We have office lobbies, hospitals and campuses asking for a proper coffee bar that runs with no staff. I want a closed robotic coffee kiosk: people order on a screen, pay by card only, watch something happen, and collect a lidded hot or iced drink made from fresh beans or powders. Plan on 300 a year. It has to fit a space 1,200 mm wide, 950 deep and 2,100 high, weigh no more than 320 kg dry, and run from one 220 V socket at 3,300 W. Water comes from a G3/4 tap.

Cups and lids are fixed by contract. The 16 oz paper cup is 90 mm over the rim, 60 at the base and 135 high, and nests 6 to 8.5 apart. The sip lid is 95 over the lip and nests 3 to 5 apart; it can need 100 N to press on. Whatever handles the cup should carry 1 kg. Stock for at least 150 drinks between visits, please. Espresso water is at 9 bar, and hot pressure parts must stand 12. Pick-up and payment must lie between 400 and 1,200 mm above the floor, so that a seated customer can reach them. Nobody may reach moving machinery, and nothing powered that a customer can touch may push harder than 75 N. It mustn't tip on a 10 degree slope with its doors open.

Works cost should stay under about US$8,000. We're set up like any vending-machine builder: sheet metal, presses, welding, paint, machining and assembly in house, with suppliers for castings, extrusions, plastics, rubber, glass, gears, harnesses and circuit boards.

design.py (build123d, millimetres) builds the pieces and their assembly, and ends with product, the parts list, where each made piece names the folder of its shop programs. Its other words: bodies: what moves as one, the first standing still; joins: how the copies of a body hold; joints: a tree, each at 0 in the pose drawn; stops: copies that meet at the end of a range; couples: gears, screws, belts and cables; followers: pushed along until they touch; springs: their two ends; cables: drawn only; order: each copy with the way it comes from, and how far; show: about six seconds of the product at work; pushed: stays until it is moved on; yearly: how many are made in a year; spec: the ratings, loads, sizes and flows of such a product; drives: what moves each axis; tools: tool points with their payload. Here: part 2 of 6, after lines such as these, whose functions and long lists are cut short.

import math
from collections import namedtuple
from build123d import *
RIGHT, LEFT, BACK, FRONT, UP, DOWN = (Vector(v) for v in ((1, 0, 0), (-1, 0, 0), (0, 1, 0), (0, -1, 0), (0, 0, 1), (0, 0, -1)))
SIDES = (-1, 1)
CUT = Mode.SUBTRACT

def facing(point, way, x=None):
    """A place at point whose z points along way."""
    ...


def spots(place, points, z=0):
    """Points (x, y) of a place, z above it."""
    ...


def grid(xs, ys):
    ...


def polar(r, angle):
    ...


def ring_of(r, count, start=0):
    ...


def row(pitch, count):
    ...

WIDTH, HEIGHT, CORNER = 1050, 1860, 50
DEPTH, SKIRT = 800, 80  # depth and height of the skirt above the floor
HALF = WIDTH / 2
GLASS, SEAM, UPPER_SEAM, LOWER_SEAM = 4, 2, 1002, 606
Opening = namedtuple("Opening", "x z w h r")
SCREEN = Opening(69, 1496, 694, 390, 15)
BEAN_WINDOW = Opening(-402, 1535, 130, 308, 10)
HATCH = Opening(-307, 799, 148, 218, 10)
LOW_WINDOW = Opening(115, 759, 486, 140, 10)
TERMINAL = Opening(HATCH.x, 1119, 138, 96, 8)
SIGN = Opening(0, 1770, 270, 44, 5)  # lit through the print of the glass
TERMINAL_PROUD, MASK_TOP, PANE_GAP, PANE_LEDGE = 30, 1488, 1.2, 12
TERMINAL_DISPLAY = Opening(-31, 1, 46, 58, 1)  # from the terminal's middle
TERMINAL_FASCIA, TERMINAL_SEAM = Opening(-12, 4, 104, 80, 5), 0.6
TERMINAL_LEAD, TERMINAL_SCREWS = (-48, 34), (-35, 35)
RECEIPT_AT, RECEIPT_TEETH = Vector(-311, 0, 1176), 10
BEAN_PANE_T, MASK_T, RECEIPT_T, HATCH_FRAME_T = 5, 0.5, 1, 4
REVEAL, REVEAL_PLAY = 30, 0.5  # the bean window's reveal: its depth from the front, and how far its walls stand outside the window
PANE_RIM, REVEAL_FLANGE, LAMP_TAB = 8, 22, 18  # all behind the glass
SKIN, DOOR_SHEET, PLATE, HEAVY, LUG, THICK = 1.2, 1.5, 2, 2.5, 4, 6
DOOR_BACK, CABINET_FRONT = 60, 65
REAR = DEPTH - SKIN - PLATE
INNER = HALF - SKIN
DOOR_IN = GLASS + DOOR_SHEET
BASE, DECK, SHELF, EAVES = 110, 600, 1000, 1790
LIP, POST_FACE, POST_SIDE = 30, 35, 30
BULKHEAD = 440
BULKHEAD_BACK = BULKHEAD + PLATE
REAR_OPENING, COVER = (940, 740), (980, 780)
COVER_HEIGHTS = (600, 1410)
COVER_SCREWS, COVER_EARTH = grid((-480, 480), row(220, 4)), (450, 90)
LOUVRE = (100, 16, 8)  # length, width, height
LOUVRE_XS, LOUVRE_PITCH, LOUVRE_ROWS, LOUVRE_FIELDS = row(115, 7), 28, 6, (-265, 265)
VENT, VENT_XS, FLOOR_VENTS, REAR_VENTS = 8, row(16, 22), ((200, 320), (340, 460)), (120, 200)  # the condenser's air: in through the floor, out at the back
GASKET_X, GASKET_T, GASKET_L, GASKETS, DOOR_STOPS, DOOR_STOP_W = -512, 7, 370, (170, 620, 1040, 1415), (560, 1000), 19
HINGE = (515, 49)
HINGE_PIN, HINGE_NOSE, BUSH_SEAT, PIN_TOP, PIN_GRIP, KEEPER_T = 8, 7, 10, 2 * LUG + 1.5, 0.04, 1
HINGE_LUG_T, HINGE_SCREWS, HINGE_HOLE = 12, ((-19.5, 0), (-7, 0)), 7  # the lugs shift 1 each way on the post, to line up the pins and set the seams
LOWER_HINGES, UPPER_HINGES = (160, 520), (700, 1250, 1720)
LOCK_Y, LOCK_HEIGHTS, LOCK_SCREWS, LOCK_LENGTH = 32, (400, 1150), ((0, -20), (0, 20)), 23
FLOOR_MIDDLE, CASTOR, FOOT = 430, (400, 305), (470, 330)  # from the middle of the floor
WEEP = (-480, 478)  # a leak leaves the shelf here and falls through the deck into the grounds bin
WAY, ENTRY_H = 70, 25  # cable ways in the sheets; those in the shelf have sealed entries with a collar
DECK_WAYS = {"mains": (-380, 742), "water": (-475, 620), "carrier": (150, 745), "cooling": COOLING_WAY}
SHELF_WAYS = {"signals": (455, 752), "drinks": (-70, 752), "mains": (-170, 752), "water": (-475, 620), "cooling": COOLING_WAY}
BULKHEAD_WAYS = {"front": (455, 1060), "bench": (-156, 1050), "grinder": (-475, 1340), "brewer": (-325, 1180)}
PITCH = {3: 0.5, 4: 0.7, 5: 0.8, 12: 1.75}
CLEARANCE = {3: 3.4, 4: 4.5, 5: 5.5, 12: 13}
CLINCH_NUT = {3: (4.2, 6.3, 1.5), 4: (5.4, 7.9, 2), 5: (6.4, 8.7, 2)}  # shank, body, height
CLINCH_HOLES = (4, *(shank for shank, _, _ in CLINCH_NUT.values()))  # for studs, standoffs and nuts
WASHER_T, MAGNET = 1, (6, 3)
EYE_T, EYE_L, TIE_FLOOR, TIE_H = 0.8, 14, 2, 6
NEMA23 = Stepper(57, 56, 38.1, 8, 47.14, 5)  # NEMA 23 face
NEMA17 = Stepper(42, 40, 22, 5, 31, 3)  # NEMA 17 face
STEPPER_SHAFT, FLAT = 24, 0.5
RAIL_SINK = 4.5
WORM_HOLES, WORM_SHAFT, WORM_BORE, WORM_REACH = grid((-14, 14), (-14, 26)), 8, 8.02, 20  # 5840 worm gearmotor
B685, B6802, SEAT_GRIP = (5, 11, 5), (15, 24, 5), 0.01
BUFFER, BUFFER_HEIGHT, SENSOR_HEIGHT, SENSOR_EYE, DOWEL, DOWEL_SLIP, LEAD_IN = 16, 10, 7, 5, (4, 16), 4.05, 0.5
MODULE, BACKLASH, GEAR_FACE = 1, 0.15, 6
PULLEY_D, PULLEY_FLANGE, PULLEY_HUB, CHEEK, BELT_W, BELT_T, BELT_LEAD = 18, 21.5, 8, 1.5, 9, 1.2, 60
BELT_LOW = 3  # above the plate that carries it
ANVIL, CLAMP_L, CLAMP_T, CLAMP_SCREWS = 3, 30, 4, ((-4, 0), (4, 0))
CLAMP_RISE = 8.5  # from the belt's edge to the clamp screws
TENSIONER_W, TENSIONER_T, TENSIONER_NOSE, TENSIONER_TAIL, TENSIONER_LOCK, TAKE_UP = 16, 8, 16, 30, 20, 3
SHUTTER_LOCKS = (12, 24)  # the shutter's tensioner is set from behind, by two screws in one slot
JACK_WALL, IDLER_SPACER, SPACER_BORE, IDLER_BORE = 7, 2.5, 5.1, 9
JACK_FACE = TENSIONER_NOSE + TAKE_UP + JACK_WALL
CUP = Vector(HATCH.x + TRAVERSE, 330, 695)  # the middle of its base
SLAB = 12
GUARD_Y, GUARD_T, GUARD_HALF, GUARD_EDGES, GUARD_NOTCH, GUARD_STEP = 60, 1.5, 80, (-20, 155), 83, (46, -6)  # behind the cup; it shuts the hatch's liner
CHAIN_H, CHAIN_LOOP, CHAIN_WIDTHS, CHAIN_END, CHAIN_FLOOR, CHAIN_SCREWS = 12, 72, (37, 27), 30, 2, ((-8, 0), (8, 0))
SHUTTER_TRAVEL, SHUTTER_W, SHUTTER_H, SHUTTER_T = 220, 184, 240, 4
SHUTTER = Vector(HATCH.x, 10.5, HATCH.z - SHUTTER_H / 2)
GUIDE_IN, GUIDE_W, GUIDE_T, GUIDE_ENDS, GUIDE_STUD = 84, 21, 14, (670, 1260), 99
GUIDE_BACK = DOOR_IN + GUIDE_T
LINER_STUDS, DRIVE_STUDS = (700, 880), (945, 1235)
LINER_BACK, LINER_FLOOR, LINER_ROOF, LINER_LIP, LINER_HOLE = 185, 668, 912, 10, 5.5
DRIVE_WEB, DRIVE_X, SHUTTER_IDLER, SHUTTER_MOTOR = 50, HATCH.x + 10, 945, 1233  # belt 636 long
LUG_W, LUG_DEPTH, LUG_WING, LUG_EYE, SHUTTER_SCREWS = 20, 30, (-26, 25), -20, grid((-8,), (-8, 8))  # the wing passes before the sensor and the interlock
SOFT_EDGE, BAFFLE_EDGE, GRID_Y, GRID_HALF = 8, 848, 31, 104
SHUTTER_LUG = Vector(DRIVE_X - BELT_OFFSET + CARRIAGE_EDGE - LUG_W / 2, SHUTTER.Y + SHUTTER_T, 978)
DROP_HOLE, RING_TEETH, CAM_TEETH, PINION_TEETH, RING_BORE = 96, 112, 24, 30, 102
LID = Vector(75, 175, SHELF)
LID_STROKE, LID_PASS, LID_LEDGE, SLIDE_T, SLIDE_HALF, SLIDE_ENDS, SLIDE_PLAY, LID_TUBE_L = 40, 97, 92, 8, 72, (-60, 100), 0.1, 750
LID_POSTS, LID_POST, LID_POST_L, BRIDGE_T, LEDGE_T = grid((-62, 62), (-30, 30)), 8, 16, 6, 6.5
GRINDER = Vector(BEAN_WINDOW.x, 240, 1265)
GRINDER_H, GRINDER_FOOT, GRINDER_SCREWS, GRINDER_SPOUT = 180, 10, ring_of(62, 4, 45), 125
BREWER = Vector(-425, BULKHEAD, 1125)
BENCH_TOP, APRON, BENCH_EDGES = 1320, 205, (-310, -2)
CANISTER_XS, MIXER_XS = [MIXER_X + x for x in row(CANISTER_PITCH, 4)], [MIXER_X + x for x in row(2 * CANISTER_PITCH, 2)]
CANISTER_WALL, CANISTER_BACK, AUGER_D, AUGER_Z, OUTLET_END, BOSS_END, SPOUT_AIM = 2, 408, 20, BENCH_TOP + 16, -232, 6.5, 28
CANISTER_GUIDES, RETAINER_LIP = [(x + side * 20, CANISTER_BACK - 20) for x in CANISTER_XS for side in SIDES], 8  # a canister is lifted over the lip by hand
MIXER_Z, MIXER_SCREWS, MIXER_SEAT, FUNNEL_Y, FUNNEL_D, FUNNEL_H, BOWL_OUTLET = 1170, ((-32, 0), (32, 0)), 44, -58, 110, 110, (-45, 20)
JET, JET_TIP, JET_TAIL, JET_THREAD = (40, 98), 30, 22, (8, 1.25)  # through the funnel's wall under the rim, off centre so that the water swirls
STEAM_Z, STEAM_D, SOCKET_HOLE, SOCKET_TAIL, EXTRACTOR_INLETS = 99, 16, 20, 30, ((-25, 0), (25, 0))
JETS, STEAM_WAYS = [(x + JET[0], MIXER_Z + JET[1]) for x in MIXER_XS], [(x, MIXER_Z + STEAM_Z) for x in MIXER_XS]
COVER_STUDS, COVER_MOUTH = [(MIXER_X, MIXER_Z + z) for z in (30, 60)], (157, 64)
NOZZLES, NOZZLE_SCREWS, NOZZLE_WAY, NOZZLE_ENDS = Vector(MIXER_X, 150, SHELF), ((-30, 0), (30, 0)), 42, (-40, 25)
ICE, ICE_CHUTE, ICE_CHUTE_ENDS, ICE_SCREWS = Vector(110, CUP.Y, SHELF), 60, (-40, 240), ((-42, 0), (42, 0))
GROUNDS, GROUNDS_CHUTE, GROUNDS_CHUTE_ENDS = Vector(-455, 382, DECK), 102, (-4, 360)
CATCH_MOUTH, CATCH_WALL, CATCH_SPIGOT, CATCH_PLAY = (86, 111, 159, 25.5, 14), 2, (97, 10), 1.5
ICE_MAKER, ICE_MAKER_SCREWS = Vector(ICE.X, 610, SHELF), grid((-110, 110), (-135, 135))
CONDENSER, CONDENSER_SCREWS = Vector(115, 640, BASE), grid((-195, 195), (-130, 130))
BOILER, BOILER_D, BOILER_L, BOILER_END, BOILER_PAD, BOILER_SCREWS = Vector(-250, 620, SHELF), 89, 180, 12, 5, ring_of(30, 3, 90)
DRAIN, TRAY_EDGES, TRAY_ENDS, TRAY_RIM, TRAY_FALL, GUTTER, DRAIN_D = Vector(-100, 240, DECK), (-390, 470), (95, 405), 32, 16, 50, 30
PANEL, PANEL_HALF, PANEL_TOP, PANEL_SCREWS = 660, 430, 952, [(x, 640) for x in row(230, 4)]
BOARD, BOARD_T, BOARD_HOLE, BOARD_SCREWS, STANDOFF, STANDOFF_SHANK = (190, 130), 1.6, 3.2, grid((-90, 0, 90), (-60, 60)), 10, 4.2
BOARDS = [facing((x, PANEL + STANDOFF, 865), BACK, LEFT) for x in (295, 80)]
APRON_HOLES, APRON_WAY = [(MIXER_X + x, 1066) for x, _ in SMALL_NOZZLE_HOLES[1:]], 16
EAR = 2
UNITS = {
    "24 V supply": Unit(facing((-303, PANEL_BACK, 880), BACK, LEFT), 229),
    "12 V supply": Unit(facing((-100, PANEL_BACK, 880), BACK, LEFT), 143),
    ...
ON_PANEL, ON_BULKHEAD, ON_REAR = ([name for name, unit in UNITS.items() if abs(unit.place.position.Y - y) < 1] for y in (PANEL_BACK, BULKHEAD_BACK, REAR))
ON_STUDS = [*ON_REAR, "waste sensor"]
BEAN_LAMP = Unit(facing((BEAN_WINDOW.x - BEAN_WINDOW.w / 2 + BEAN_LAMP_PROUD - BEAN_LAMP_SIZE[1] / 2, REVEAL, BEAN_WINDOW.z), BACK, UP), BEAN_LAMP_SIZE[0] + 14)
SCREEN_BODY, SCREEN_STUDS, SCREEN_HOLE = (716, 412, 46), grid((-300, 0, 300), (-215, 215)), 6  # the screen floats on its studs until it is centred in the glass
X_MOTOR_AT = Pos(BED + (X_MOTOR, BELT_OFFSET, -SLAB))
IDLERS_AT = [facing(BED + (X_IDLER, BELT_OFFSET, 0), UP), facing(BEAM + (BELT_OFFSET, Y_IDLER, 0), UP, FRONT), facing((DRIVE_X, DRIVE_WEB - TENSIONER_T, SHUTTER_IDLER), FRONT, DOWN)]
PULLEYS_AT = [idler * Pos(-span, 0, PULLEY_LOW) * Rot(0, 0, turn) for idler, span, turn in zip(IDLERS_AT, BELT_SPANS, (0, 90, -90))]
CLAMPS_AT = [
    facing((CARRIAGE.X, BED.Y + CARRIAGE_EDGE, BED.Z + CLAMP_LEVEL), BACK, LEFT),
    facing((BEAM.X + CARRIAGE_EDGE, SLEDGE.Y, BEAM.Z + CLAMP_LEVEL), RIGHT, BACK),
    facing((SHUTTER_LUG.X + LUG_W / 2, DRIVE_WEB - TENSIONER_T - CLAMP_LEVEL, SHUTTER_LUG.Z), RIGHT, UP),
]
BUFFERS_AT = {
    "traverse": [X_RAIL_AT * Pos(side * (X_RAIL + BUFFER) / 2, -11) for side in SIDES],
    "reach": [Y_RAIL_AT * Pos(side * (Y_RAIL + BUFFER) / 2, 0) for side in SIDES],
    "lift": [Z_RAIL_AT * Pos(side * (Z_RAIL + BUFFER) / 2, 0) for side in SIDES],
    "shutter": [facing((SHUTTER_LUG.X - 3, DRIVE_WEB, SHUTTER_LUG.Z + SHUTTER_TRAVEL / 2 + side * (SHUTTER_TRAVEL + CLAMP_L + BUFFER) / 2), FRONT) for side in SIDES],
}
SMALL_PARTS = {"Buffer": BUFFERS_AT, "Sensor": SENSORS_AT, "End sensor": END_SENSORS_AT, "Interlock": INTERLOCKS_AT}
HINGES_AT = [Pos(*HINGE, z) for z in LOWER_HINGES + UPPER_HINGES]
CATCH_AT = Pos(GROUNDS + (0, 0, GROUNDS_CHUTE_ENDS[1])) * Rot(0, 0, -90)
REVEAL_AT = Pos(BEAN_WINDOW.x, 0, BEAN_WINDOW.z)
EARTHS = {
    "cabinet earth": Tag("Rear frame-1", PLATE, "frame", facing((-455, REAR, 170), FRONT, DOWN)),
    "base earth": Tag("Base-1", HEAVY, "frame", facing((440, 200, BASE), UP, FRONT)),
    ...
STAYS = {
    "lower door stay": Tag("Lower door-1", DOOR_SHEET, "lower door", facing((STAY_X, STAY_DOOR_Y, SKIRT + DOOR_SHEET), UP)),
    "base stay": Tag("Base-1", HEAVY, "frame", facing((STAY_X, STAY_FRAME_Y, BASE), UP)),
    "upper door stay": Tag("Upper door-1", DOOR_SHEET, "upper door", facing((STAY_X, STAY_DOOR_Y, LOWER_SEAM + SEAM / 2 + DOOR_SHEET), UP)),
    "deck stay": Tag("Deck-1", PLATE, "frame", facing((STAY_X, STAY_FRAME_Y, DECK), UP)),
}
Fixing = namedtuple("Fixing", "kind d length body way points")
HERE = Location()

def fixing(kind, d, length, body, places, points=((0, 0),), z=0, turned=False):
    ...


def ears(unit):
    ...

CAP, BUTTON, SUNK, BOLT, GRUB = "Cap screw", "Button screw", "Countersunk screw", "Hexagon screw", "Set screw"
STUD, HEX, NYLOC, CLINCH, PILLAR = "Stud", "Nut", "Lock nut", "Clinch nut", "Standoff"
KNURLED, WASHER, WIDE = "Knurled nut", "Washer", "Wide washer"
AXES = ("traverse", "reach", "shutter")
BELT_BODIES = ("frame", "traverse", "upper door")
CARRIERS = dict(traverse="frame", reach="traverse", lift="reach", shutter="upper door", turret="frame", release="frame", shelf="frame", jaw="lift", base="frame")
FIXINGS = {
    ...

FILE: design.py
    "canister guides": fixing(PILLAR, 3, STANDOFF, "frame", HERE, CANISTER_GUIDES, BENCH_TOP - PLATE),
    "steam cover studs": fixing(STUD, 4, 10, "frame", facing((0, APRON, 0), FRONT), COVER_STUDS, -PLATE),
    "steam cover": fixing(KNURLED, 4, 0, "frame", facing((0, APRON, 0), FRONT), COVER_STUDS, SKIN),
    "nozzle block": fixing(BUTTON, 4, 8, "frame", Pos(NOZZLES), NOZZLE_SCREWS, PLATE),
    "ice chute": fixing(BUTTON, 4, 8, "frame", Pos(ICE), ICE_SCREWS, PLATE),
    "ice maker": fixing(CAP, 5, 10, "frame", Pos(ICE_MAKER), ICE_MAKER_SCREWS, 4),
    "condenser": fixing(CAP, 5, 10, "frame", Pos(CONDENSER), CONDENSER_SCREWS, 4),
    "boiler": fixing(CAP, 5, 12, "frame", Pos(BOILER), BOILER_SCREWS, -PLATE, True),
    "panel": fixing(BUTTON, 4, 8, "frame", HERE, PANEL_SCREWS, DECK + PLATE),
    "standoffs": fixing(PILLAR, 3, STANDOFF, "frame", BOARDS, BOARD_SCREWS, -STANDOFF),
    "boards": fixing(BUTTON, 3, 8, "frame", BOARDS, BOARD_SCREWS, BOARD_T),
    **{name: fixing(*((HEX, 4, 0) if name in ON_STUDS else (BUTTON, 4, 8)), "frame", unit.place, ears(unit), EAR) for name, unit in UNITS.items()},
    **{f"{name} studs": fixing(STUD, 4, 10, "frame", UNITS[name].place, ears(UNITS[name]), -PLATE) for name in ON_STUDS},
    **{f"{axis} buffers": fixing(BUTTON, 4, 16, CARRIERS[axis], places, z=BUFFER_HEIGHT) for axis, places in BUFFERS_AT.items()},
    **{f"{axis} {name.lower()}s": fixing(BUTTON, 3, 12, CARRIERS[axis], places, z=SENSOR_HEIGHT) for name in ("Sensor", "End sensor", "Interlock") for axis, places in SMALL_PARTS[name].items()},
}
for axis, body, idler, pulley, clamp, shaft in zip(AXES, BELT_BODIES, IDLERS_AT, PULLEYS_AT, CLAMPS_AT, (NEMA23.shaft, NEMA17.shaft, WORM_SHAFT)):
    FIXINGS[f"{axis} idler"] = fixing(CAP, 5, 20, body, idler, z=2 * IDLER_SPACER + 2 * B685[2])
    FIXINGS[f"{axis} pulley"] = fixing(GRUB, 3, 4, f"{axis} motor", pulley * facing((shaft / 2 - FLAT + 4, 0, PULLEY_HUB / 2), RIGHT))
    FIXINGS[f"{axis} clamp"] = fixing(CAP, 3, 16, axis, clamp, CLAMP_SCREWS, ANVIL + BELT_T + CLAMP_T)
    if axis == "shutter":
        FIXINGS[f"{axis} tensioner"] = fixing(BUTTON, 4, 8, body, idler, [(-x, 0) for x in SHUTTER_LOCKS], -TENSIONER_T - PLATE, True)
    else:  # the jack takes a spanner from above
        FIXINGS[f"{axis} tensioner"] = fixing(BUTTON, 4, 12, body, idler, ((-TENSIONER_LOCK, 0),))
        FIXINGS[f"{axis} jack"] = fixing(BOLT, 4, 16, body, idler * facing((JACK_FACE, 0, -TENSIONER_T / 2), RIGHT))

# No thread is cut in thin sheet. For each sheet: its thickness, and the screws that go into clinch nuts on its far face, with what lies under their heads.
CLINCHED = {
    "Base-1": (HEAVY, {"water filter": EAR, "condenser": 4, "base end sensors": SENSOR_HEIGHT}),
    "Deck-1": (PLATE, {"bed": SLAB - 5.5, "panel": PLATE, "trough": SKIN, "deck chain end": CHAIN_FLOOR + SKIN}),
    "Shelf-1": (PLATE, {**dict.fromkeys(("table", "press plate", "nozzle block", "ice chute"), PLATE), "pump": EAR, "door switch": EAR, "leak sensor": EAR, "ice maker": 4,
                        "lid bridge": LID_POST_L + BRIDGE_T - 2, "shelf end sensors": SENSOR_HEIGHT}),
    "Bulkhead-1": (PLATE, {**dict.fromkeys(ON_BULKHEAD, EAR), "brewer motor": 4, "steady": PLATE}),
    "Canister bench-1": (PLATE, {"mixers": 4, "retainer": PLATE}),
    "Grinder shelf-1": (PLATE, {"grinder": GRINDER_FOOT}),
    "Rear frame-1": (PLATE, {"rear covers": SKIN}),
    "Electrical tray-1": (PLATE, dict.fromkeys(ON_PANEL, EAR)),
    "Shutter drive plate-1": (PLATE, {"shutter buffers": BUFFER_HEIGHT, "shutter sensors": SENSOR_HEIGHT, "shutter interlocks": SENSOR_HEIGHT}),  # hardened nuts and studs in the stainless sheets
    "Turret table-1": (PLATE, {"turret sensors": SENSOR_HEIGHT}),
    "Hatch guard-1": (GUARD_T, {"jaw end sensors": SENSOR_HEIGHT}),
    "Chain shelf-1": (PLATE, {"shelf chain end": CHAIN_FLOOR}),
    "Chain arm-1": (PLATE, {"arm chain end": CHAIN_FLOOR}),
}
PRESSED = {  # all that is pressed into each sheet
    "Upper door-1": [f"{key} studs" for key in ("guide", "screen", "computer", "sign", "carrier lamp", "upper lock", "door tie")], "Lower door-1": ["lower lock studs"],
    "Rear frame-1": [f"{name} studs" for name in ON_REAR], "Turret table-1": ["cam studs"], "Electrical tray-1": ["standoffs"],
    "Deck-1": ["waste sensor studs"], "Bulkhead-1": ["brewer studs"], "Canister bench-1": ["canister guides", "steam cover studs"],
    "Reveal half-1": ["bean lamp studs"],
}
for sheet, (t, grips) in CLINCHED.items():
    for key, grip in grips.items():
        f = FIXINGS[key]
        FIXINGS[f"{key} nuts"] = Fixing(CLINCH, f.d, 0, f.body, -f.way, [point - f.way * (grip + t) for point in f.points])
        PRESSED.setdefault(sheet, []).append(f"{key} nuts")
for key, tag in {**EARTHS, **STAYS}.items():
    FIXINGS[f"{key} stud"] = fixing(STUD, 4, 10, tag.body, tag.place, z=-tag.t)
    FIXINGS[key] = fixing(NYLOC, 4, 0, tag.body, tag.place, z=EYE_T)
    PRESSED.setdefault(tag.sheet, []).append(f"{key} stud")


def fastener_name(f):
    return f"{f.kind} M{f.d}" + (f"x{f.length}" if f.length else "")


def places_of(name):
    return [facing(p, f.way) for f in FIXINGS.values() if fastener_name(f) == name for p in f.points]


# ---------------------------------------------------------------- features that many pieces share
def across(axis, start, end):
    """The sketch plane for a prism from start to end: its (u, v) are (y, z) for X, (x, z) for Y and (x, y) for Z."""
    return {"X": Plane.YZ.offset(start), "Y": Plane.XZ.offset(-end), "Z": Plane.XY.offset(start)}[axis]


def prism(axis, points, start, end, mode=Mode.ADD):
    """An outline of corners (u, v) or (u, v, radius), extruded."""
    plane = across(axis, start, end)
    with BuildSketch(plane) as outline:
        Polygon(*(p[:2] for p in points), align=None)
        for u, v, r in (p for p in points if len(p) == 3):
            fillet(outline.vertices().sort_by_distance((u, v, 0))[0], r)
    extrude(outline.sketch, end - start, dir=plane.z_dir, mode=mode)


def pad(axis, us, vs, start, end, r=0, mode=Mode.ADD):
    """A rectangle between us and vs with corners of radius r, extruded."""
    with BuildSketch(across(axis, start, end)) as outline:
        with Locations((sum(us) / 2, sum(vs) / 2)):
            size = abs(us[1] - us[0]), abs(vs[1] - vs[0])
            RectangleRounded(*size, r) if r else Rectangle(*size)
    extrude(outline.sketch, end - start, mode=mode)


def about(middle, size):
    return middle - size / 2, middle + size / 2


def window(o, start, end, grow=0, mode=CUT):
    pad("Y", about(o.x, o.w + 2 * grow), about(o.z, o.h + 2 * grow), start, end, max(o.r + grow, 3), mode)


def rounds(axis, points, d, start, end, mode=Mode.ADD):
    """Round bosses or holes."""
    with BuildSketch(across(axis, start, end)) as circles:
        with Locations(*points):
            Circle(d / 2)
    extrude(circles.sketch, end - start, mode=mode)


def slot(a, b, w, start, end, mode=CUT):
    with BuildSketch(Plane.XY.offset(start)) as outline:
        with Locations(((a[0] + b[0]) / 2, (a[1] + b[1]) / 2)):
            SlotCenterToCenter(math.dist(a, b), w, rotation=math.degrees(math.atan2(b[1] - a[1], b[0] - a[0])))
    extrude(outline.sketch, end - start, mode=mode)


def turned(points, mode=Mode.ADD, at=Plane.XY):
    """A profile of (diameter, height), revolved about the z of a plane."""
    with BuildSketch(Plane(at.origin, at.x_dir, -at.y_dir)) as profile:
        Polygon(*((d / 2, z) for d, z in points), align=None)
    revolve(profile.sketch, Axis(at.origin, at.z_dir), mode=mode)


def seat(d, top, depth, at=(0, 0)):
    """A bore from above with its lead-in chamfer."""
    turned([(0, top), (d + 2 * LEAD_IN, top), (d, top - LEAD_IN), (d, top - depth), (0, top - depth)], CUT, Plane((*at, 0)))


def fold(axis, points, t, start, end, r=None):
    """Bent sheet: points run along one face, the metal lies to their left, and each corner has the inside radius r."""
    line = [Vector(p) for p in points]
    ways = [(b - a).normalized() for a, b in zip(line, line[1:])]
    lefts = [Vector(-w.Y, w.X) for w in ways]
    near, far = [points[0]], [tuple(line[0] + lefts[0] * t)[:2]]
    for corner, before, after, way in zip(line[1:], lefts, lefts[1:], ways[1:]):
        inward = before.dot(way) > 0
        other = corner + (before + after) * (t / (1 + before.dot(after)))
        near.append((corner.X, corner.Y, (r or t) + t * inward))
        far.append((other.X, other.Y, (r or t) + t * (not inward)))
    prism(axis, [*near, points[-1], tuple(line[-1] + lefts[-1] * t)[:2], *far[::-1]], start, end)


def screw_holes(origin=Vector(), clear=(), sunk=(), tapped=(), pressed=()):
    """Holes for named fixings in a piece that stands at origin: clearance, counterbored or countersunk, tapped, and for clinch parts."""
    for name in (*clear, *sunk, *tapped, *pressed):
        f = FIXINGS[name]
        free, thread = CLEARANCE[f.d], f.length + 1.5 * PITCH[f.d]
        if name in tapped:
            core, floor = f.d - PITCH[f.d], thread + 3 * PITCH[f.d]
            steps = [(f.d, 8 * (f.kind == GRUB)), (f.d, -thread), (core, -thread), (core, -floor)]
        elif f.kind == CLINCH:
            steps = [(CLINCH_NUT[f.d][0], 0), (CLINCH_NUT[f.d][0], -HEAVY)]
        elif name in pressed:
            shank = STANDOFF_SHANK if f.kind == PILLAR else f.d
            steps = [(shank, 3), (shank, 0)]
        elif f.kind == SUNK:
            steps = [(2.25 * f.d, 0), (free, (free - 2.25 * f.d) / 2), (free, -f.length)]
        elif name in sunk:
            steps = [(2 * f.d, f.d + 1), (2 * f.d, 0), (free, 0), (free, -f.length)]
        else:
            steps = [(free, f.length), (free, 0)] if f.kind == STUD else [(free, 0), (free, -(f.length or 2 * f.d))]
        with BuildPart() as hole:
            turned([(0, steps[0][1]), *steps, (0, steps[-1][1])])
        add([facing(p - origin, f.way) * hole.part for p in f.points], mode=CUT)


def gear(teeth, start, end, phase=0):
    """Involute teeth of 20 degrees; one lies on x, turned by phase."""
    pitch, pressure = MODULE * teeth / 2, math.radians(20)
    base, root, tip = pitch * math.cos(pressure), pitch - 1.25 * MODULE, pitch + MODULE

    def half(r):
        roll = math.acos(min(base / r, 1))
        return math.degrees((math.pi * MODULE / 2 - BACKLASH) / (2 * pitch) + math.tan(pressure) - pressure - math.tan(roll) + roll)

    flank, edges = (max(root, base), pitch, tip), []
    for middle in (phase + 360 * k / teeth for k in range(teeth)):
        for side in SIDES:
            edges.append(Edge.make_three_point_arc(*(polar(r, middle + side * half(r)) for r in flank)))
            if base > root:
                edges.append(Edge.make_line(*(polar(r, middle + side * half(r)) for r in (root, base))))
        edges.append(Edge.make_line(polar(tip, middle - half(tip)), polar(tip, middle + half(tip))))
        edges.append(Edge.make_line(polar(root, middle + half(root)), polar(root, middle + 360 / teeth - half(root))))
    extrude(Pos(0, 0, start) * Face(Wire.combine(edges)[0]), end - start, dir=UP)


def tub(rows, inset=0, mode=Mode.ADD, ruled=True):
    """A body through rounded rectangles (height, width, depth, middle, radius)."""
    sections = []
    for z, w, depth, middle, r in rows:
        with BuildSketch(Plane((0, middle, z))) as section:
            RectangleRounded(w - 2 * inset, depth - 2 * inset, r - inset)
        sections.append(section.sketch.face())
    loft(sections, ruled=ruled, mode=mode)


def flatted(d, start, end, mode=Mode.ADD):
    """A shaft or bore along z with one flat toward x."""
    with BuildSketch(Plane.XY.offset(start)) as section:
        Circle(d / 2)
        split(bisect_by=Plane.YZ.offset(d / 2 - FLAT), keep=Keep.BOTTOM)
    extrude(section.sketch, end - start, mode=mode)


def hexagon(flats, start, end, mode=Mode.ADD):
    prism("Z", ring_of(flats / math.sqrt(3), 6), start, end, mode)


MIDDLE = [(0, 0)]


# The cut edges of the cabinet's and the doors' blanks are brushed round by 0.3 before they are folded and painted.
def make_side_wall():
    with BuildPart() as wall:
        fold("Z", [(LIP - 5, REAR), (0, REAR), (0, CABINET_FRONT)], SKIN, *about(0, EAVES - SKIRT))
    return wall.part


def make_roof():
    flat = HALF - CORNER - 8
    with BuildPart() as roof:
        fold("Y", [(HALF, EAVES), (HALF, HEIGHT), (-HALF, HEIGHT), (-HALF, EAVES)], SKIN, CABINET_FRONT, REAR, CORNER - SKIN)
        for ys in ((CABINET_FRONT, CABINET_FRONT + 4), (REAR - 4, REAR)):
            pad("Z", (-flat - 2, flat + 2), ys, HEIGHT - 3, HEIGHT, mode=CUT)  # bend reliefs
        fold("X", [(REAR, HEIGHT - LIP), (REAR, HEIGHT), (CABINET_FRONT, HEIGHT), (CABINET_FRONT, HEIGHT - LIP)], SKIN, -flat, flat)
    return roof.part


def pan(xs, ys, top, t, lip, long_xs=None, side_ys=None):
    """A floor with four flanges turned down (lip > 0) or up (lip < 0), and open corners."""
    relief, way = 2 * t + 1, 1 if lip > 0 else -1
    long_xs, side_ys = long_xs or (xs[0] + relief, xs[1] - relief), side_ys or (ys[0] + relief, ys[1] - relief)
    for axis, (a, b), span in (("X", ys, long_xs), ("Y", xs, side_ys)):
        fold(axis, [(b, top - lip), (b, top), (a, top), (a, top - lip)][::way], t, *span)


def storey(top):
    """The deck or the shelf, notched for the door posts."""
    between = INNER - POST_FACE - 2
    pan((-INNER, INNER), (CABINET_FRONT, REAR), top, PLATE, LIP, (-between, between), (CABINET_FRONT + POST_SIDE + 2, REAR - 6))


def vents(axis, ends, start, end):
    """A row of slots as wide as the condenser's coil, too narrow for a finger."""
    with BuildSketch(across(axis, start, end)) as slots:
        with Locations(*((CONDENSER.X + x, sum(ends) / 2) for x in VENT_XS)):
            SlotOverall(ends[1] - ends[0], VENT, rotation=90)
    extrude(slots.sketch, end - start, mode=CUT)


def make_base():
    with BuildPart() as base:
        pan((-INNER, INNER), (CABINET_FRONT, REAR - SKIN), BASE, HEAVY, BASE - SKIRT)
        for ys in FLOOR_VENTS:
            vents("Z", ys, BASE - HEAVY, BASE)
        screw_holes(clear=("castors", "feet"), pressed=PRESSED["Base-1"])
    return base.part


def make_foot_plate():
    with BuildPart() as plate:  # welded under a corner of the base, to its floor and both flanges
        pad("Z", (CASTOR[0] - 35, INNER - 2 * HEAVY - 0.5), (CASTOR[1] - 35, FLOOR_MIDDLE - CABINET_FRONT - 2 * HEAVY - 1), *about(0, THICK), 5)
        rounds("Z", [CASTOR, FOOT], CLEARANCE[12], *about(0, THICK), CUT)
    return plate.part


def post(side):
    fold("Z", [(side * (INNER - POST_FACE), CABINET_FRONT), (side * INNER, CABINET_FRONT), (side * INNER, CABINET_FRONT + POST_SIDE)][::side], HEAVY, BASE, EAVES + 15)


def make_hinge_post():
    with BuildPart() as angle:
        post(1)
        rounds("Y", [(p.X, p.Z) for p in FIXINGS["hinges"].points], HINGE_HOLE, CABINET_FRONT, CABINET_FRONT + HEAVY, CUT)
    return angle.part


def make_lock_post():
    hook = -HALF + DOOR_SHEET + LOCK_LENGTH + 2
    with BuildPart() as angle:
        post(-1)
        for z in LOCK_HEIGHTS:
            pad("Y", about(hook, 7), (z - 6.5, z + 45), CABINET_FRONT, CABINET_FRONT + HEAVY, 1.5, CUT)
        rounds("Y", [(-511, SHELF + 14)], 6, CABINET_FRONT, CABINET_FRONT + HEAVY, CUT)  # for the door switch's plunger
    return angle.part


def make_deck():
    with BuildPart() as deck:
        storey(DECK)
        cut = DECK - PLATE, DECK, CUT
        rounds("Z", DECK_WAYS.values(), WAY, *cut)
        rounds("Z", [(DRAIN.X, DRAIN.Y)], DRAIN_D + 2, *cut)
        rounds("Z", [(GROUNDS.X, GROUNDS.Y)], GROUNDS_CHUTE + 2, *cut)
        pad("Z", about(X_MOTOR_AT.position.X, NEMA23.side + 5), about(X_MOTOR_AT.position.Y + 3, NEMA23.side + 11), *cut[:2], 3, CUT)
        rounds("Z", [(p.X, p.Y) for p in FIXINGS["traverse tensioner"].points], 8, *cut)  # clears the screw's tip
        rounds("Z", [WEEP], 24, *cut)
        screw_holes(pressed=PRESSED["Deck-1"])
    return deck.part


def make_shelf():
    with BuildPart() as shelf:
        storey(SHELF)
        for place, d in ((CUP, DROP_HOLE + 4), (LID, LID_PASS + 1), (NOZZLES, NOZZLE_WAY), (ICE, ICE_CHUTE + 2)):
            rounds("Z", [(place.X, place.Y)], d, SHELF - PLATE, SHELF, CUT)
        _, deep, wide, middle, r = catch_row(SHELF - CATCH_AT.position.Z, -CATCH_PLAY)  # the grounds funnel passes here, and can't turn
        pad("Z", about(GROUNDS.X + middle, wide), about(GROUNDS.Y, deep), SHELF - PLATE, SHELF, r, CUT)
        rounds("Z", SHELF_WAYS.values(), WAY, SHELF - PLATE, SHELF, CUT)
        rounds("Z", [WEEP], 12, SHELF - PLATE, SHELF, CUT)
        screw_holes(clear=("boiler",), pressed=PRESSED["Shelf-1"])
    return shelf.part

def make_bulkhead():
    back, top = BULKHEAD + 22, EAVES
    with BuildPart() as wall:
        fold("Z", [(-INNER, back), (-INNER, BULKHEAD), (INNER, BULKHEAD), (INNER, back)], PLATE, SHELF + 5, top)
        fold("X", [(BULKHEAD, top), (BULKHEAD, SHELF), (back, SHELF)], PLATE, -INNER + 5, INNER - 5)
        cut = BULKHEAD, BULKHEAD_BACK, CUT
        rounds("Y", BULKHEAD_WAYS.values(), WAY, *cut)
        rounds("Y", [(x, AUGER_Z) for x in CANISTER_XS] + [(BREWER.X, BREWER.Z)], 14, *cut)
        rounds("Y", [(UNITS["fan"].place.position.X, UNITS["fan"].place.position.Z)], 112, *cut)
        rounds("Y", [(p.X, p.Z) for p in spots(UNITS["extractor"].place, EXTRACTOR_INLETS)], STEAM_D + 2, *cut)
        pad("Y", about(ICE.X, 70), (SHELF + ICE_CHUTE_ENDS[1], SHELF + 480), *cut[:2], 10, CUT)  # for the ice spout
        screw_holes(clear=("doser motors",), pressed=PRESSED["Bulkhead-1"])
    return wall.part


def make_bench():
    with BuildPart() as bench:
        fold("X", [(BULKHEAD, BENCH_TOP - 22), (BULKHEAD, BENCH_TOP), (APRON, BENCH_TOP), (APRON, SHELF), (APRON + 22, SHELF)], PLATE, *BENCH_EDGES)
        rounds("Y", [(x, MIXER_Z) for x in MIXER_XS], 38, APRON, APRON + PLATE, CUT)
        rounds("Y", APRON_HOLES, APRON_WAY, APRON, APRON + PLATE, CUT)  # for the hot and the cold water's hoses
        rounds("Y", STEAM_WAYS, SOCKET_HOLE, APRON, APRON + PLATE, CUT)
        rounds("Y", JETS, JET_THREAD[0] + 0.5, APRON, APRON + PLATE, CUT)
        screw_holes(pressed=PRESSED["Canister bench-1"])
    return bench.part


def make_grinder_shelf():
    with BuildPart() as shelf:  # welded to the side wall, the bulkhead and the edge of the bench's apron
        pan((-INNER, BENCH_EDGES[0]), (GRINDER.Y - 80, BULKHEAD), GRINDER.Z, PLATE, 22)
        rounds("Z", [(GRINDER.X, GRINDER.Y + GRINDER_SPOUT)], 40, GRINDER.Z - PLATE, GRINDER.Z, CUT)
        screw_holes(pressed=PRESSED["Grinder shelf-1"])
    return shelf.part


def front_outline(bottom, inset=0):
    half, top = HALF - inset, HEIGHT - inset
    return [(-half, bottom), (half, bottom), (half, top, CORNER - inset), (-half, top, CORNER - inset)]


def make_rear_frame():
    inlet, valve = UNITS["power inlet"].place.position, UNITS["inlet valve"].place.position
    with BuildPart() as frame:
        prism("Y", front_outline(SKIRT), REAR, REAR + PLATE)
        for z in COVER_HEIGHTS:
            window(Opening(0, z, *REAR_OPENING, 10), REAR, REAR + PLATE)
        window(Opening(inlet.X, inlet.Z, 110, 44, 4), REAR, REAR + PLATE)
        rounds("Y", [(valve.X, valve.Z)], 30, REAR, REAR + PLATE, CUT)
        vents("Y", REAR_VENTS, REAR, REAR + PLATE)
        screw_holes(pressed=PRESSED["Rear frame-1"])
    return frame.part


def make_inlet_hood():
    with BuildPart() as hood:  # sheds drips clear of the power inlet
        fold("X", [(-60, 30), (-60, 42), (0, 42), (0, 57)], SKIN, *about(0, 160))
    return hood.part


def make_rear_cover():
    length, width, high = LOUVRE
    places = [(x, field + y) for x in LOUVRE_XS for field in LOUVRE_FIELDS for y in row(LOUVRE_PITCH, LOUVRE_ROWS)]
    with BuildPart(mode=Mode.PRIVATE) as hood:
        mouth = [(-length / 2, 0), (length / 2, 0), (length / 2 - high, high), (high - length / 2, high)]
        prism("Y", mouth, -width / 2, width / 2)
        prism("X", [(-width / 2, 0), (width / 2, 0), (-width / 2, high)], -length / 2, length / 2, Mode.INTERSECT)
    with BuildPart() as cover:
        pad("Z", about(0, COVER[0]), about(0, COVER[1]), 0, SKIN)
        add([Pos(x, y, SKIN) * hood.part for x, y in places])
        add([Pos(x, y, 0) * hood.part for x, y in places], mode=CUT)
        rounds("Z", COVER_SCREWS, CLEARANCE[4], 0, SKIN, CUT)
        rounds("Z", [COVER_EARTH], CLINCH_HOLES[0], 0, SKIN, CUT)
    return cover.part


def make_gasket():
    with BuildPart() as strip:  # squeezed from 7 to 5, it presses the door against its hook; the cabinet is vented, not sealed
        pad("Z", about(0, 10), (CABINET_FRONT - GASKET_T, CABINET_FRONT), 0, GASKET_L)
    return strip.part


def make_door_stop():
    with BuildPart() as block:
        pad("Y", (0, DOOR_STOP_W), about(0, 16), DOOR_BACK, CABINET_FRONT, 2)
    return block.part


def make_hinge_lug():
    gap, low, tail = CABINET_FRONT - HINGE[1], LUG - HINGE_LUG_T, HINGE_SCREWS[0][0] - 6
    with BuildPart() as lug:
        prism("Z", [(tail, gap), (tail, 0, 4), (-HINGE_NOSE, -HINGE_NOSE, 5), (HINGE_NOSE, -HINGE_NOSE, HINGE_NOSE - 0.5), (HINGE_NOSE, gap)], low, LUG)
        rounds("Z", MIDDLE, HINGE_PIN, low, LUG, CUT)
        screw_holes(HINGES_AT[0].position, tapped=("hinges",))
    return lug.part


def make_door_lug():
    side, front = HALF - DOOR_SHEET - HINGE[0], DOOR_IN - HINGE[1]
    with BuildPart() as lug:
        prism("Z", [(-40, front), (side - 3, front), (side, front + 3), (side, 10), (-10, 10, 6)], 0, LUG)
        rounds("Z", MIDDLE, BUSH_SEAT, 0, LUG, CUT)
    return lug.part


def make_hinge_pin():
    low, shank = LUG - HINGE_LUG_T, HINGE_PIN + PIN_GRIP
    with BuildPart() as pin:  # pressed into its lug from below, up to its head
        turned([(0, low - 2), (11, low - 2), (11, low), (shank, low), (shank, PIN_TOP - 2), (HINGE_PIN - 1.5, PIN_TOP), (4, PIN_TOP), (4, PIN_TOP - 8.5),
                (4 - PITCH[4], PIN_TOP - 8.5), (4 - PITCH[4], PIN_TOP - 11), (0, PIN_TOP - 11)])
    return pin.part


def make_keeper():
    with BuildPart() as washer:
        tube(12, 3.85, 0, KEEPER_T)
    return washer.part


def make_eye():
    with BuildPart() as eye:
        slot((0, 0), (2, 0), 8.5, 0, EYE_T, Mode.ADD)
        pad("Z", (5.5, EYE_L), about(0, 4), 0, 4)  # crimped barrel
        rounds("Z", MIDDLE, 4.3, 0, EYE_T, CUT)
    return eye.part


def make_tie_mount():
    with BuildPart() as saddle:
        pad("Z", about(0, 22), about(0, 10), 0, TIE_H, 2)
        pad("Z", about(0, 9), about(0, 10), TIE_FLOOR, TIE_H, mode=CUT)
        for x in (-7.5, 7.5):  # the ties pass here
            pad("Y", about(x, 3.4), (3, 4.5), *about(0, 10), mode=CUT)
        rounds("Z", MIDDLE, CLEARANCE[4], 0, TIE_FLOOR, CUT)
    return saddle.part


def make_hinge_bush():
    with BuildPart() as bush:
        turned([(8.2, LEAD_IN), (8.2 + 2 * LEAD_IN, 0), (14, 0), (14, 1), (BUSH_SEAT, 1), (BUSH_SEAT, 1 + LUG), (8.2, 1 + LUG)])
    return bush.part


# ================================================================ doors
def door_pan(bottom, top, hinges, closed):
    """The face with its side flanges up to top and its bottom flange; a closed pan has a top flange too."""
    edge = HALF - 4
    fold("Z", [(20 - HALF, DOOR_BACK), (-HALF, DOOR_BACK), (-HALF, GLASS), (HALF, GLASS), (HALF, DOOR_BACK)], DOOR_SHEET, bottom + 4, top - 4 * closed)
    fold("X", [(DOOR_BACK, top)] * closed + [(GLASS, top), (GLASS, bottom), (DOOR_BACK, bottom)], DOOR_SHEET, -edge, edge)
    for z in hinges:  # clears the hinge lug until the door stands square
        pad("X", (HINGE[1] - HINGE_NOSE, DOOR_BACK), (z + LUG - HINGE_LUG_T - 2, z + LUG + 0.8), HALF - DOOR_SHEET, HALF, mode=CUT)
    rounds("X", [(LOCK_Y, z) for z in LOCK_HEIGHTS if bottom < z < top], 19.5, -HALF, DOOR_SHEET - HALF, CUT)


def make_lower_door():
    with BuildPart() as door:
        door_pan(SKIRT, LOWER_SEAM - SEAM / 2, LOWER_HINGES, True)
        screw_holes(pressed=PRESSED["Lower door-1"])
    return door.part


def make_upper_door():
    with BuildPart() as door:
        door_pan(LOWER_SEAM + SEAM / 2, EAVES, UPPER_HINGES, False)
        pad("Y", (5 - HALF, HALF - 5), (EAVES, EAVES + 2), GLASS, DOOR_IN)
        prism("Y", front_outline(EAVES + 2, DOOR_SHEET), GLASS, DOOR_IN)
        for opening, grow in ((SCREEN, 1), (BEAN_WINDOW, PANE_RIM + PANE_GAP), (LOW_WINDOW, -PANE_LEDGE), (HATCH, 0), (SIGN, 0)):
            window(opening, GLASS, DOOR_IN, grow)
        rounds("Y", [(TERMINAL.x + TERMINAL_LEAD[0], TERMINAL.z + TERMINAL_LEAD[1])], 14, GLASS, DOOR_IN, CUT)
        screw_holes(clear=("terminal",), pressed=PRESSED["Upper door-1"])
    return door.part


def make_door_head():
    with BuildPart() as head:
        fold("Y", [(HALF, EAVES), (HALF, HEIGHT), (-HALF, HEIGHT), (-HALF, EAVES)], DOOR_SHEET, GLASS, DOOR_BACK, CORNER - DOOR_SHEET)
    return head.part


def make_upper_glass():
    with BuildPart() as glass:
        prism("Y", front_outline(UPPER_SEAM + SEAM / 2), 0, GLASS)
        for opening in (SCREEN, BEAN_WINDOW):
            window(opening, 0, GLASS, PANE_GAP)
        rounds("Y", [(TERMINAL.x + TERMINAL_LEAD[0], TERMINAL.z + TERMINAL_LEAD[1])], 14, 0, GLASS, CUT)
        rounds("Y", [(TERMINAL.x + x, TERMINAL.z) for x in TERMINAL_SCREWS], 8, 0, GLASS, CUT)
    return glass.part


def make_middle_glass():
    with BuildPart() as glass:
        pad("Y", (-HALF, HALF), (LOWER_SEAM + SEAM / 2, UPPER_SEAM - SEAM / 2), 0, GLASS)
        window(HATCH, 0, GLASS)
        window(LOW_WINDOW, 0, GLASS, PANE_GAP)
    return glass.part


def make_lower_glass():
    with BuildPart() as glass:
        pad("Y", (-HALF, HALF), (SKIRT, LOWER_SEAM - SEAM / 2), 0, GLASS)
    return glass.part


def make_low_pane():
    with BuildPart() as pane:
        window(LOW_WINDOW, 0, GLASS, mode=Mode.ADD)
    return pane.part


def make_bean_pane():
    with BuildPart() as pane:
        window(BEAN_WINDOW, DOOR_IN - BEAN_PANE_T, GLASS, mode=Mode.ADD)
        window(BEAN_WINDOW, GLASS, DOOR_IN, PANE_RIM, Mode.ADD)  # the rim lies between the glass and the reveal's flanges
    return pane.part


def make_reveal_half():
    """The left wall and the head of the bean window's reveal; turned round, its right wall and sill."""
    side, high = BEAN_WINDOW.w / 2 + REVEAL_PLAY, BEAN_WINDOW.h / 2 + REVEAL_PLAY
    bend, relief, tab_length = 2 * SKIN, 2 * SKIN + 1, BEAN_LAMP.span + 18
    with BuildPart() as half:
        fold("Y", [(side, high + SKIN), (-side - SKIN, high + SKIN), (-side - SKIN, -high)], SKIN, DOOR_IN + relief, REVEAL)
        fold("Z", [(-side - REVEAL_FLANGE, DOOR_IN), (-side, DOOR_IN), (-side, REVEAL)], SKIN, -high, high - relief)
        fold("X", [(DOOR_IN, high + REVEAL_FLANGE), (DOOR_IN, high), (REVEAL, high)], SKIN, relief - side, side)
        pad("X", (REVEAL - relief, REVEAL), about(0, tab_length + 2 * bend), -side - SKIN, -side, mode=CUT)  # bend reliefs
        fold("Z", [(-side, REVEAL - relief), (-side, REVEAL), (-side - LAMP_TAB, REVEAL)], SKIN, *about(0, tab_length))
        screw_holes(REVEAL_AT.position, pressed=PRESSED["Reveal half-1"])
    return half.part


def make_window_mask():
    with BuildPart() as mask:
        window(BEAN_WINDOW, DOOR_IN, DOOR_IN + MASK_T, mode=Mode.ADD)
        split(bisect_by=Plane.XY.offset(MASK_TOP), keep=Keep.BOTTOM)
    return mask.part


def make_receipt_plate():
    tear = [(x, 63 - 2 * (k % 2)) for k, x in enumerate(row(-29 / RECEIPT_TEETH, 2 * RECEIPT_TEETH + 1))]
    with BuildPart() as plate:
        prism("Y", [(-38, 0, 2), (38, 0, 2), (38, 23, 7), (29, 23), *tear, (-29, 23), (-38, 23, 7)], -RECEIPT_T, 0)
    return plate.part


def make_hatch_frame():
    with BuildPart() as frame:
        window(HATCH, DOOR_IN, DOOR_IN + HATCH_FRAME_T, 8, Mode.ADD)
        window(HATCH, DOOR_IN, DOOR_IN + HATCH_FRAME_T, -0.5)
    return frame.part


def make_screen():
    with BuildPart() as screen:
        pad("Z", about(0, SCREEN.w), about(0, SCREEN.h), -DOOR_IN, 0, SCREEN.r)
        pad("Z", about(0, SCREEN_BODY[0] + 8), about(0, SCREEN_BODY[1] + 34), 0, EAR, 4)
        pad("Z", about(0, SCREEN_BODY[0]), about(0, SCREEN_BODY[1]), EAR, 24, 4)
        pad("Z", about(0, 400), about(0, 260), 24, SCREEN_BODY[2], 8)
        rounds("Z", SCREEN_STUDS, SCREEN_HOLE, 0, EAR, CUT)
    return screen.part


def make_terminal():
    top, display, fascia, seam = TERMINAL_PROUD, TERMINAL_DISPLAY, TERMINAL_FASCIA, TERMINAL_SEAM
    with BuildPart() as terminal:
        pad("Z", about(0, TERMINAL.w), about(0, TERMINAL.h), 0, top, TERMINAL.r)
        fillet(terminal.edges().group_by(Axis.Z)[-1], 3)
        for o, x, y, z in ((fascia, fascia.x, fascia.z, top - seam), (TERMINAL, 0, 0, 4)):  # seams round the fascia and between the case's halves
            pad("Z", about(x, o.w), about(y, o.h), z, z + seam, o.r, CUT)
            pad("Z", about(x, o.w - 2 * seam), about(y, o.h - 2 * seam), z, z + seam, o.r - seam)
        pad("Z", about(display.x, display.w), about(display.z, display.h), top - 1, top, display.r, CUT)
        pad("Z", (42, 45), about(0, TERMINAL.h), 8, top, mode=CUT)  # swipe slot
        for side in SIDES:  # its flared mouths
            prism("Z", [(43.5, side * (TERMINAL.h / 2 - 8)), (47, side * TERMINAL.h / 2), (40, side * TERMINAL.h / 2)], 8, top, CUT)
        pad("X", (-40, -14), (9, 23), TERMINAL.w / 2 - 0.4, TERMINAL.w / 2, 6.9, CUT)  # oval seat of the seal
        pad("Z", (-42, 18), (-41, -38), 6, top, 1, CUT)  # chip card slot
        pad("Z", (-1, 36), (-33, -6), top - 1.5, top, 4, CUT)  # scanner window
        pad("Z", (-1, 36), (0, 39), top - 0.4, top, 4, CUT)  # contactless field
        rounds("Z", [(x, 0) for x in TERMINAL_SCREWS], 4, 0, 7.9, CUT)
    return terminal.part


def make_terminal_display():
    display = TERMINAL_DISPLAY
    with BuildPart() as panel:
        pad("Z", about(display.x, display.w), about(display.z, display.h), TERMINAL_PROUD - 1, TERMINAL_PROUD, display.r)
    return panel.part


def make_lock():
    with BuildPart() as lock:
        slot(*LOCK_SCREWS, 14, 0, 8, Mode.ADD)
        turned([(12.1, -4), (18, -4), (19, -3), (19, 0), (24, 0), (24, LOCK_LENGTH), (12.1, LOCK_LENGTH)])
        rounds("Z", MIDDLE, 12.1, 0, 8, CUT)
        rounds("Z", LOCK_SCREWS, CLEARANCE[4], 0, 8, CUT)
    return lock.part


def make_lock_hook():
    catch = CABINET_FRONT + HEAVY + 0.5 - LOCK_Y
    with BuildPart() as hook:
        rounds("Z", MIDDLE, 12, -4, LOCK_LENGTH + 0.5)
        prism("Z", [(-8, -6, 3), (catch, -6), (catch + 1, -16), (catch + 9, -16, 3), (catch + 9, 6, 5), (-8, 6, 3)], LOCK_LENGTH + 0.5, LOCK_LENGTH + 3.5)
        pad("Z", about(0, 1.5), about(0, 8), -4, 10, mode=CUT)  # keyway
    return hook.part


# ================================================================ shutter
def make_shutter():
    tab = SHUTTER_LUG.Z - SHUTTER.Z + CLAMP_L / 2 + 8
    with BuildPart() as shutter:
        half = SHUTTER_W / 2
        prism("Y", [(-half, 0, 3), (half, 0, 3), (half, SHUTTER_H, 3), (10, SHUTTER_H, 8), (10, tab, 5), (-34, tab, 5), (-34, SHUTTER_H, 8), (-half, SHUTTER_H, 3)], 0, SHUTTER_T)
        screw_holes(SHUTTER, clear=("shutter lug",))
    return shutter.part


def make_shutter_edge():
    with BuildPart() as strip:  # soft under the shutter's edge, for a finger that the light grid misses
        pad("Z", about(0, 2 * GUIDE_IN - 2), (0, SHUTTER_T), -SOFT_EDGE, 0)
    return strip.part


def make_shutter_guide():
    with BuildPart() as guide:
        pad("Z", (0, GUIDE_W), about(0, GUIDE_T), *GUIDE_ENDS)
        pad("Z", (0, SHUTTER_W / 2 - GUIDE_IN + 0.4), about(0, SHUTTER_T + 0.6), *GUIDE_ENDS, mode=CUT)
        rounds("Y", grid((GUIDE_STUD - GUIDE_IN,), LINER_STUDS + DRIVE_STUDS), CLEARANCE[4], *about(0, GUIDE_T), CUT)
    return guide.part


def make_shutter_lug():
    wing, face = LUG_WING
    with BuildPart() as lug:
        pad("X", (0, LUG_DEPTH), about(0, CLAMP_L), *about(0, LUG_W))
        pad("X", (0, face), about(0, CLAMP_L), wing, -LUG_W / 2)
        rounds("Y", [(LUG_EYE, -SENSOR_EYE)], MAGNET[0] + 0.1, face - MAGNET[1] - 1.2, face, CUT)
        screw_holes(SHUTTER_LUG, tapped=("shutter lug", "shutter clamp"))
    return lug.part


def make_magnet():
    d, high = MAGNET
    with BuildPart() as disc:
        turned([(0, 0), (d - 0.3, 0), (d, 0.2), (d, high - 0.2), (d - 0.3, high), (0, high)])
    return disc.part


def make_drive_plate():
    leg, foot, back = GUIDE_IN + 2, GUIDE_STUD + 9, DRIVE_WEB + PLATE
    with BuildPart() as plate:
        hat = [(foot, GUIDE_BACK + PLATE), (leg, GUIDE_BACK + PLATE), (leg, back), (-leg, back), (-leg, GUIDE_BACK + PLATE), (-foot, GUIDE_BACK + PLATE)]
        fold("Z", [(HATCH.x + x, y) for x, y in hat], PLATE, SHUTTER_IDLER - 20, GUIDE_ENDS[1])
        rounds("Y", [(DRIVE_X, SHUTTER_MOTOR)], 12, DRIVE_WEB, back, CUT)
        with BuildSketch(across("Y", DRIVE_WEB, back)) as take_up:
            with Locations((DRIVE_X, SHUTTER_IDLER + sum(SHUTTER_LOCKS) / 2)):
                SlotCenterToCenter(SHUTTER_LOCKS[1] - SHUTTER_LOCKS[0] + 2 * TAKE_UP, CLEARANCE[4], rotation=90)
        extrude(take_up.sketch, PLATE, mode=CUT)
        screw_holes(clear=("drive plate", "shutter motor"), pressed=PRESSED["Shutter drive plate-1"])
    return plate.part


def make_liner_half():
    side, high, relief = HATCH.w / 2 + 2, (LINER_ROOF - LINER_FLOOR) / 2, 2 * SKIN + 1
    with BuildPart() as half:  # two are welded into a box, and the corners of their lips are welded shut
        fold("Y", [(side + SKIN, SKIN - high), (side + SKIN, high), (-side - SKIN, high)], SKIN, GUIDE_BACK + relief, LINER_BACK)
        fold("Z", [(side, LINER_BACK), (side, GUIDE_BACK), (GUIDE_STUD + 9, GUIDE_BACK)], SKIN, SKIN - high, high - relief)
        # the floor's lip keeps a spill out of the door, so that it runs off at the back into the drip tray
        fold("X", [(LINER_BACK, high), (GUIDE_BACK, high), (GUIDE_BACK, high - LINER_LIP)], SKIN, -side, side + SKIN - relief)
        pad("Y", (-side, side), (high - LINER_LIP, high - relief), GUIDE_BACK, GUIDE_BACK + SKIN)
        rounds("Y", [(GUIDE_STUD, z - LINER_FLOOR - high) for z in LINER_STUDS], LINER_HOLE, GUIDE_BACK, GUIDE_BACK + SKIN, CUT)
        pad("X", about(GRID_Y, 4), about(0, 2 * GRID_HALF), side, side + SKIN, 1.5, CUT)  # for the light grid
    return half.part


def make_hatch_baffle():
    roof = LINER_ROOF - SKIN
    with BuildPart() as baffle:  # shuts the liner above the guard
        fold("X", [(LINER_BACK, BAFFLE_EDGE), (LINER_BACK, roof), (LINER_BACK - 20, roof)], SKIN, *about(HATCH.x, HATCH.w))
    return baffle.part


def make_light_grid():
    inner, foot, studs = HATCH.w / 2 + 4.5, GUIDE_BACK + SKIN, row(LINER_STUDS[1] - LINER_STUDS[0], 2)
    with BuildPart() as strip:
        pad("Z", (inner, GUIDE_STUD - 8), (foot, GRID_Y + 9), *about(0, 2 * GRID_HALF + 4))
        for z in studs:
            pad("Y", (inner + 2, GUIDE_STUD + 7), about(z, 16), foot, foot + EAR, 3)
        rounds("Y", grid((GUIDE_STUD,), studs), CLEARANCE[4], foot, foot + EAR, CUT)
        rounds("X", grid((GRID_Y,), row(10, 21)), 3, inner, inner + 0.5, CUT)  # lenses
    return strip.part


# ================================================================ belt drives
def make_pulley(bore):
    low, top = PULLEY_HUB + CHEEK, PULLEY_HUB + CHEEK + BELT_W
    with BuildPart() as pulley:
        turned([(bore, 0), (PULLEY_D, 0), (PULLEY_D, PULLEY_HUB), (PULLEY_FLANGE, PULLEY_HUB), (PULLEY_FLANGE, low - 0.2), (PULLEY_D, low - 0.2),
                (PULLEY_D, top + 0.2), (PULLEY_FLANGE, top + 0.2), (PULLEY_FLANGE, top + CHEEK), (bore, top + CHEEK)])
        rounds("X", [(0, PULLEY_HUB / 2)], 3, 0, PULLEY_D / 2, CUT)
    return pulley.part


def make_idler():
    low, top = BELT_LOW - CHEEK, BELT_LOW + BELT_W + CHEEK
    with BuildPart() as idler:
        turned([(IDLER_BORE, low), (PULLEY_FLANGE, low), (PULLEY_FLANGE, BELT_LOW - 0.2), (PULLEY_D, BELT_LOW - 0.2), (PULLEY_D, top - CHEEK + 0.2),
                (PULLEY_FLANGE, top - CHEEK + 0.2), (PULLEY_FLANGE, top), (IDLER_BORE, top)])
        seat(B685[1] - SEAT_GRIP, top, top - IDLER_SPACER)
    return idler.part


def make_idler_spacer():
    with BuildPart() as spacer:
        turned([(SPACER_BORE, 0), (6.8, 0), (6.8, IDLER_SPACER), (SPACER_BORE, IDLER_SPACER)])
    return spacer.part


def make_tensioner():
    with BuildPart() as block:
        pad("Z", (-TENSIONER_TAIL, TENSIONER_NOSE), about(0, TENSIONER_W), -TENSIONER_T, 0, 4)
        rounds("Z", MIDDLE, 5, -TENSIONER_T, 0, CUT)
        slot((-TENSIONER_LOCK - TAKE_UP, 0), (-TENSIONER_LOCK + TAKE_UP, 0), CLEARANCE[4], -TENSIONER_T, 0)
        rounds("X", [(0, -TENSIONER_T / 2)], 4, 6.5, TENSIONER_NOSE, CUT)
        rounds("X", [(0, -TENSIONER_T / 2)], 4 - PITCH[4], 4, 6.5, CUT)
    return block.part


def make_shutter_tensioner():
    with BuildPart() as block:
        pad("Z", (-TENSIONER_TAIL, TENSIONER_NOSE), about(0, TENSIONER_W), -TENSIONER_T, 0, 4)
        rounds("Z", MIDDLE, 5, -TENSIONER_T, 0, CUT)
        rounds("Z", [(-x, 0) for x in SHUTTER_LOCKS], 4, -TENSIONER_T, 0, CUT)
    return block.part


def make_belt(span):
    with BuildPart() as belt:
        slot((-span, 0), (0, 0), PULLEY_D + 2 * BELT_T, BELT_LOW, BELT_LOW + BELT_W, Mode.ADD)
        slot((-span, 0), (0, 0), PULLEY_D, BELT_LOW, BELT_LOW + BELT_W)
    return belt.part


def make_belt_anvil():
    with BuildPart() as anvil:
        pad("Z", about(0, CLAMP_L), (-CLAMP_RISE - BELT_W, 5), 0, ANVIL, 1.5)
        rounds("Z", CLAMP_SCREWS, CLEARANCE[3], 0, ANVIL, CUT)
    return anvil.part


def make_belt_clamp():
    with BuildPart() as clamp:
        pad("Z", about(0, CLAMP_L), (-CLAMP_RISE - BELT_W, 5), ANVIL + BELT_T, ANVIL + BELT_T + CLAMP_T)
        pad("Z", about(0, CLAMP_L), (0.3 - CLAMP_RISE, 5), ANVIL, ANVIL + BELT_T)
        rounds("Z", CLAMP_SCREWS, CLEARANCE[3], 0, 10, CUT)
    return clamp.part


def make_buffer():
    with BuildPart() as buffer:
        turned([(4.2, 0), (BUFFER, 0), (BUFFER, BUFFER_HEIGHT), (4.2, BUFFER_HEIGHT)])
    return buffer.part


def make_sensor(eye=None):
    with BuildPart() as sensor:  # its eye is at the short end, its plug at the long one
        pad("Z", (-18, 8), about(0, 12), 0, SENSOR_HEIGHT, 1)
        rounds("Z", MIDDLE, CLEARANCE[3], 0, SENSOR_HEIGHT, CUT)
        if eye == "top":
            rounds("Z", [(SENSOR_EYE, 0)], 4, SENSOR_HEIGHT - 0.5, SENSOR_HEIGHT, CUT)
        if eye == "end":
            rounds("X", [(0, SENSOR_HEIGHT / 2)], 4, 7.5, 8, CUT)
    return sensor.part


def make_rail(guide, length, holes):
    with BuildPart() as rail:
        pad("Z", about(0, length), about(0, guide.w), 0, guide.h)
        for side in SIDES:
            pad("X", about(side * guide.w / 2, 2), (guide.h - 3.5, guide.h - 1.5), *about(0, length), mode=CUT)
        rounds("Z", holes, 3.5, 0, guide.h, CUT)
        rounds("Z", holes, 6, guide.h - RAIL_SINK, guide.h, CUT)
    return rail.part
